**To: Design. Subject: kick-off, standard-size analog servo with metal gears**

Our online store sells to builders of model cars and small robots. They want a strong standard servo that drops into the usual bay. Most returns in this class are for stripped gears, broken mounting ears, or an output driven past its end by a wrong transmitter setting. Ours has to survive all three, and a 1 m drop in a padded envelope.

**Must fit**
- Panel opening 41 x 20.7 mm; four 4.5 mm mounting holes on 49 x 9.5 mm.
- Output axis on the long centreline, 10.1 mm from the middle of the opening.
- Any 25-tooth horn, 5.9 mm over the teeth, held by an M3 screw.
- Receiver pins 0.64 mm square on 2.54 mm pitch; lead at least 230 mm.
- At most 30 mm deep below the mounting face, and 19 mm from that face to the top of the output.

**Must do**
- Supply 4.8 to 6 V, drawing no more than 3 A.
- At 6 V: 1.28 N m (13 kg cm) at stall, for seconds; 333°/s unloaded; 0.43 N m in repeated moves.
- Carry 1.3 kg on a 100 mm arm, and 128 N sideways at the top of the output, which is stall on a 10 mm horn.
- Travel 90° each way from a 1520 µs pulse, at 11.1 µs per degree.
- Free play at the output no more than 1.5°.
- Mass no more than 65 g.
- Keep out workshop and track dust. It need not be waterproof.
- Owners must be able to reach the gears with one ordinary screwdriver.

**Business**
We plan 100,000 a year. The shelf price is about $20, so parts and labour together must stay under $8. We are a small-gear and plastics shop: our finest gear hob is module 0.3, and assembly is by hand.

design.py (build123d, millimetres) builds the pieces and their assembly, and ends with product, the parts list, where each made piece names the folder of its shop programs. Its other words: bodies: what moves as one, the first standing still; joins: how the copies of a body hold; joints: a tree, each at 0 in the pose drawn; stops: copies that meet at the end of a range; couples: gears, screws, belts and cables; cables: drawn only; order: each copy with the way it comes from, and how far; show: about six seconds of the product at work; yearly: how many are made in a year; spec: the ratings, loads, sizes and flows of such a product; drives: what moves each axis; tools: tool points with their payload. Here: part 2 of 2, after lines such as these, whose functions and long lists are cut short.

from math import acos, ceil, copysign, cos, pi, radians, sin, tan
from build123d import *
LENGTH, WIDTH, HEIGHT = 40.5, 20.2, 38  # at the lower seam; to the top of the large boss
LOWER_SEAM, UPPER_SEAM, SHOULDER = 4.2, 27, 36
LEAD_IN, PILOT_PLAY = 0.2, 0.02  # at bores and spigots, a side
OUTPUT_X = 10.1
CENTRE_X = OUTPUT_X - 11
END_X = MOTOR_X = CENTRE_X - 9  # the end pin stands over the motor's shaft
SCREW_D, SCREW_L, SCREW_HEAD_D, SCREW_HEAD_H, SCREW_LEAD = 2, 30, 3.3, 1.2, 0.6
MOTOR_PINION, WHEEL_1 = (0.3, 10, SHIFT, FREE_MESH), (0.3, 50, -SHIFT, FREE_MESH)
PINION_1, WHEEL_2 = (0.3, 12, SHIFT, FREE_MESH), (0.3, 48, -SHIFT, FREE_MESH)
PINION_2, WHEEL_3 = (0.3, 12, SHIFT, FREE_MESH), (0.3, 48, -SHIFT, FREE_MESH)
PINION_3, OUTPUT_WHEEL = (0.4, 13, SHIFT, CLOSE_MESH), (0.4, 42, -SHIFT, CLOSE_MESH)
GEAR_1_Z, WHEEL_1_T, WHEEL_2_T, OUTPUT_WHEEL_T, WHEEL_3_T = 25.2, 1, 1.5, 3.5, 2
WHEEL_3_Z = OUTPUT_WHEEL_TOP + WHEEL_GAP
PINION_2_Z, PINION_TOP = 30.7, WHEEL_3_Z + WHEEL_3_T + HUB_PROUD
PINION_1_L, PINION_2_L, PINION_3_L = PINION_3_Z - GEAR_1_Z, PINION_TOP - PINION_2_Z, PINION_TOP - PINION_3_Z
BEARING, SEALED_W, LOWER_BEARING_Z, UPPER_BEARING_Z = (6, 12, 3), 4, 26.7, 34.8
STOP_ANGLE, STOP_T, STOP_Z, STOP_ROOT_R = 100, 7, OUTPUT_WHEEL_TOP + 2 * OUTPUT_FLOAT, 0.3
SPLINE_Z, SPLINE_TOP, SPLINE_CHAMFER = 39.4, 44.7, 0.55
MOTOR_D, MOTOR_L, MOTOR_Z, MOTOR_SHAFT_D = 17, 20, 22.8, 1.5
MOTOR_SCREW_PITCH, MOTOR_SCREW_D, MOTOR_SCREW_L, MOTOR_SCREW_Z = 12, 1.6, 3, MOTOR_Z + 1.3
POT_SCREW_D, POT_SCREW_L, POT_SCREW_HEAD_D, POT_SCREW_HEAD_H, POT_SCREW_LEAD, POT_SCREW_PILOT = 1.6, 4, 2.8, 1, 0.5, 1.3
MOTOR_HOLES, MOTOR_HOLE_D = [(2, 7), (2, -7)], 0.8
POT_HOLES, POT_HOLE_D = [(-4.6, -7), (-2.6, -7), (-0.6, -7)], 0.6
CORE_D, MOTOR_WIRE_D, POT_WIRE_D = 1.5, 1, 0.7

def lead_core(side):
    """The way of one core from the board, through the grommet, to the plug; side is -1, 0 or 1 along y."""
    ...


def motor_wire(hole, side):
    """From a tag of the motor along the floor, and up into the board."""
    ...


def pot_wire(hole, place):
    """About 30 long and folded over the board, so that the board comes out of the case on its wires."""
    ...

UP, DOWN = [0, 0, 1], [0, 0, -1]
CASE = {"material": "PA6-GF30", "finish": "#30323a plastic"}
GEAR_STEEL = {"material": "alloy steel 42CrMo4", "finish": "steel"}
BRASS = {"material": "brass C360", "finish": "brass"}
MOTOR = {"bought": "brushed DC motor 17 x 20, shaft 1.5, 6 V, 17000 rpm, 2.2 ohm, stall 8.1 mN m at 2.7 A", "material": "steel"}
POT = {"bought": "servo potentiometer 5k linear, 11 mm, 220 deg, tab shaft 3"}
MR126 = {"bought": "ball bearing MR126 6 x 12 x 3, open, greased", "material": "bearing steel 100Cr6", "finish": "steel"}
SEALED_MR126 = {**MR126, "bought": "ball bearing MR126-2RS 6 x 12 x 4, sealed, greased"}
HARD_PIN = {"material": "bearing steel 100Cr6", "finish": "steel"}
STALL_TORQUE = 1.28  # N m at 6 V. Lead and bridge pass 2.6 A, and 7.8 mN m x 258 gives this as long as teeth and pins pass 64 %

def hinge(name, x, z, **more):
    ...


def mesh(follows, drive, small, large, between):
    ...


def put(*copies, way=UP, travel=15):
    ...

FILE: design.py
product = {
    "name": "Standard analog metal-gear servo, 13 kg cm",
    "yearly": 100000,
    "pieces": {
        "Top case": {"folder": "top_case", **CASE},
        "Middle case": {"folder": "middle_case", **CASE},
        "Bottom cover": {"folder": "bottom_cover", **CASE},
        "Grommet": {"folder": "grommet", "material": "rubber NBR", "finish": "black rubber"},
        "Label": {"folder": "label", "material": "PET", "finish": "#2aaef0 plastic"},
        "Output gear": {"folder": "output_gear", "material": "alloy steel 42CrMo4", "finish": "nickel"},
        "Motor pinion": {"folder": "motor_pinion", **BRASS},
        "First wheel": {"folder": "first_wheel", "material": "aluminium 7075-T6", "finish": "aluminium"},
        "Second wheel": {"folder": "second_wheel", **BRASS},
        "Third wheel": {"folder": "third_wheel", **GEAR_STEEL},
        "First pinion": {"folder": "first_pinion", **GEAR_STEEL},
        "Second pinion": {"folder": "second_pinion", **GEAR_STEEL},
        "Third pinion": {"folder": "third_pinion", **GEAR_STEEL},
        "Pin bush": {"folder": "pin_bush", **BRASS},
        "End bush": {"folder": "end_bush", **BRASS},
        "Control board": {"folder": "control_board", "material": "FR4", "finish": "green plastic"},
        "Motor can": {**MOTOR, "finish": "zinc steel", "grams": 13.5, "threads": [
            {"male": False, "d": MOTOR_SCREW_D, "pitch": 0.35, "from": [0, j * MOTOR_SCREW_PITCH / 2, 0], "to": [0, j * MOTOR_SCREW_PITCH / 2, -MOTOR_SCREW_L]} for j in (-1, 1)]},
        "Motor rotor": {**MOTOR, "finish": "steel", "grams": 4.5},
        "Potentiometer body": {**POT, "material": "PBT-GF30", "finish": "#1f5a40 plastic", "grams": 1.3},
        "Potentiometer shaft": {**POT, "material": "acetal (POM)", "finish": "white plastic", "grams": 0.2},
        "Lower bearing inner ring": {**MR126, "grams": 0.35},
        "Lower bearing outer ring": {**MR126, "grams": 0.9},
        "Upper bearing inner ring": {**SEALED_MR126, "grams": 0.47},
        "Upper bearing outer ring": {**SEALED_MR126, "grams": 1.2},
        "Centre pin": {"bought": "hardened dowel pin 2 h6 x 14", **HARD_PIN},
        "End pin": {"bought": "hardened dowel pin 1.5 h6 x 8", **HARD_PIN},
        "Case screw": {"bought": "thread-forming pan head screw for plastics 2 x 30, cross recess", "material": "steel", "finish": "blackened steel", "threads": [
            {"male": True, "d": SCREW_D, "pitch": -SCREW_LEAD, "from": [0, 0, 10 - SCREW_L], "to": [0, 0, -SCREW_L]}]},
        "Potentiometer screw": {"bought": "thread-forming pan head screw for plastics 1.6 x 4, cross recess", "material": "steel", "finish": "zinc steel", "threads": [
            {"male": True, "d": POT_SCREW_D, "pitch": -POT_SCREW_LEAD, "from": [0, 0, 0], "to": [0, 0, -POT_SCREW_L]}]},
        "Motor screw": {"bought": "ISO7045 M1.6x3"},
        "Plug": {"bought": "JR servo plug, 3 crimp contacts on 2.54 mm, 6 V DC 3 A", "material": "PBT-GF30", "finish": "black plastic", "grams": 0.6},
    },
    "bodies": {
        "case": ["Middle case-1"],
        "output": ["Output gear-1", "Lower bearing outer ring-1", "Upper bearing inner ring-1", "Potentiometer shaft-1"],
        "gear 3": ["Third wheel-1", "Third pinion-1"],
        "gear 2": ["Second wheel-1", "Second pinion-1"],
        "gear 1": ["First wheel-1", "First pinion-1"],
        "rotor": ["Motor rotor-1", "Motor pinion-1"],
    },
    "joins": [
        ["Motor pinion-1", "Motor rotor-1", "press"],
        ["First pinion-1", "First wheel-1", "press"],
        ["Second pinion-1", "Second wheel-1", "press"],
        ["Third pinion-1", "Third wheel-1", "press"],
        ["Lower bearing inner ring-1", "Middle case-1", "press"],  # a push fit, down to the post's shoulder
        ["Lower bearing outer ring-1", "Output gear-1", "press"],
        ["Upper bearing outer ring-1", "Top case-1", "press"],  # a light press; once the case is shut, two shoulders hold the bearing
        ["Pin bush-1", "Middle case-1", "press"],
        ["Pin bush-2", "Top case-1", "press"],
        ["End bush-1", "Top case-1", "press"],
        ["End pin-1", "Middle case-1", "press"],
        ["Label-1", "Top case-1", "glue"],  # self-adhesive
    ],
    "joints": [
        hinge("output", OUTPUT_X, UPPER_BEARING_Z, range=[-STOP_ANGLE, STOP_ANGLE]),  # from stop to stop; it works within 90 each way
        hinge("gear 3", CENTRE_X, WHEEL_3_Z),
        hinge("gear 2", END_X, PINION_2_Z + PINION_2_L / 2),
        hinge("gear 1", CENTRE_X, GEAR_1_Z + PINION_1_L / 2),
        hinge("rotor", MOTOR_X, MOTOR_Z),
    ],
    "stops": [{"joint": "output", "at": side * STOP_ANGLE, "between": ["Output gear-1", "Top case-1"]} for side in (-1, 1)],
    "couples": [
        mesh("gear 3", "output", PINION_3, OUTPUT_WHEEL, ["Third pinion-1", "Output gear-1"]),
        mesh("gear 2", "gear 3", PINION_2, WHEEL_3, ["Second pinion-1", "Third wheel-1"]),
        mesh("gear 1", "gear 2", PINION_1, WHEEL_2, ["First pinion-1", "Second wheel-1"]),
        mesh("rotor", "gear 1", MOTOR_PINION, WHEEL_1, ["Motor pinion-1", "First wheel-1"]),
    ],
    "drives": [{"joint": "output", "by": ["Motor can-1", "Motor rotor-1"], "rated": 0.43, "peak": STALL_TORQUE, "speed": 333, "brake": False}],
    "tools": [{"on": "Output gear-1", "at": [OUTPUT_X, 0, SPLINE_TOP], "payload_kg": 1.3}],
    # Supply: one rail of 4.8 to 6 V from the receiver, 2.6 A at stall, on the red and brown cores (22 AWG) to J1. U3 makes 3.3 V, 5 mA from it.
    # Command: the pulse, 1520 us at neutral and 11.1 us a degree, comes on the orange core to J1 and the gates U2.
    # Motor: driven by the H-bridge Q6 to Q9 (12 A) at M1, on two wires of 26 AWG.
    # Limits: 2.8 A in the bridge; the motor's heat, added up from its current; and 95 degrees each way for the command.
    # Potentiometer: fed with 3.3 V, 0.7 mA, and read by the amplifier U1, on three wires at RV1. The trimmer RV2 sets neutral.
    # It has no holding brake and no stop button: when the pulses stop, the bridge shorts the motor and drives no more.
    "cables": [
        *[{"d": CORE_D, "finish": f"{colour} plastic", "through": lead_core(side)} for side, colour in ((-1, "#f08a3c"), (0, "#e8283c"), (1, "#6a2c2c"))],
        *[{"d": MOTOR_WIRE_D, "finish": "red plastic", "through": motor_wire(hole, side)} for hole, side in zip(MOTOR_HOLES, (1, -1))],
        *[{"d": POT_WIRE_D, "finish": f"{colour} plastic", "through": pot_wire(hole, place)} for hole, place, colour in zip(POT_HOLES, (-1, 0, 1), ("black", "white", "red"))],
    ],
    "order": [
        put("Middle case-1"),
        put("Pin bush-1", "End pin-1"),
        put("Potentiometer body-1", "Potentiometer shaft-1", way=DOWN, travel=32),
        put("Potentiometer screw-1", "Potentiometer screw-2", way=DOWN, travel=40),
        {"group": "motor", "steps": [put("Motor can-1", "Motor rotor-1"), put("Motor pinion-1")]},
        put("@motor", way=DOWN, travel=26),
        put("Motor screw-1", "Motor screw-2"),  # with thread locker, which has no piece here
        # The lead, with its plug, is threaded through the grommet and all wires are soldered first; the three go in as one harness
        put("Control board-1", way=DOWN, travel=38),
        put("Grommet-1", way=DOWN, travel=38),
        put("Plug-1"),
        {"group": "first gear", "steps": [put("First wheel-1"), put("First pinion-1")]},
        {"put": ["@first gear"], "path": [[0, 0, UPPER_SEAM + LEAD_IN / 2 - GEAR_1_Z], [0, -WIDTH, 0]]},
        put("Centre pin-1"),
        {"group": "second gear", "steps": [put("Second wheel-1"), put("Second pinion-1")]},
        put("@second gear"),
        {"group": "output gear", "steps": [put("Output gear-1"), put("Lower bearing inner ring-1", "Lower bearing outer ring-1", way=DOWN)]},
        put("@output gear"),  # with the potentiometer at neutral and the stop lug midway
        {"group": "third gear", "steps": [put("Third pinion-1"), put("Third wheel-1")]},
        put("@third gear", travel=26),  # pins and teeth are greased, and the grease has no piece here
        {"group": "lid", "steps": [put("Top case-1"), put("Pin bush-2", "End bush-1", way=DOWN), put("Upper bearing inner ring-1", "Upper bearing outer ring-1", way=DOWN)]},
        put("@lid", travel=45),
        put("Bottom cover-1", way=DOWN, travel=44),  # after neutral has been set at the trimmer, which faces this opening
        put(*(f"Case screw-{k}" for k in range(1, 5)), way=DOWN, travel=76),
        put("Label-1", travel=52),
    ],
    "show": [
        {"move": {"output": 90}, "seconds": 1},
        {"move": {"output": -90}, "seconds": 1.8},
        {"move": {"output": -30}, "seconds": 0.7},
        {"move": {"output": 30}, "seconds": 0.7},
        {"move": {"output": 60}, "seconds": 0.7},
        {"move": {"output": 0}, "seconds": 1.1},
    ],
    "spec": {
        "grams": 56.3, "volts": 6,
        "mates": [["Output gear-1", "M3"]],
        "loads": [{"joint": "output", "newton_metres": STALL_TORQUE},
                  {"on": "Output gear-1", "newtons": 128, "way": [0, 1, 0], "at": [OUTPUT_X, 0, SPLINE_TOP]}],  # stalled on a horn of 10
    },
}
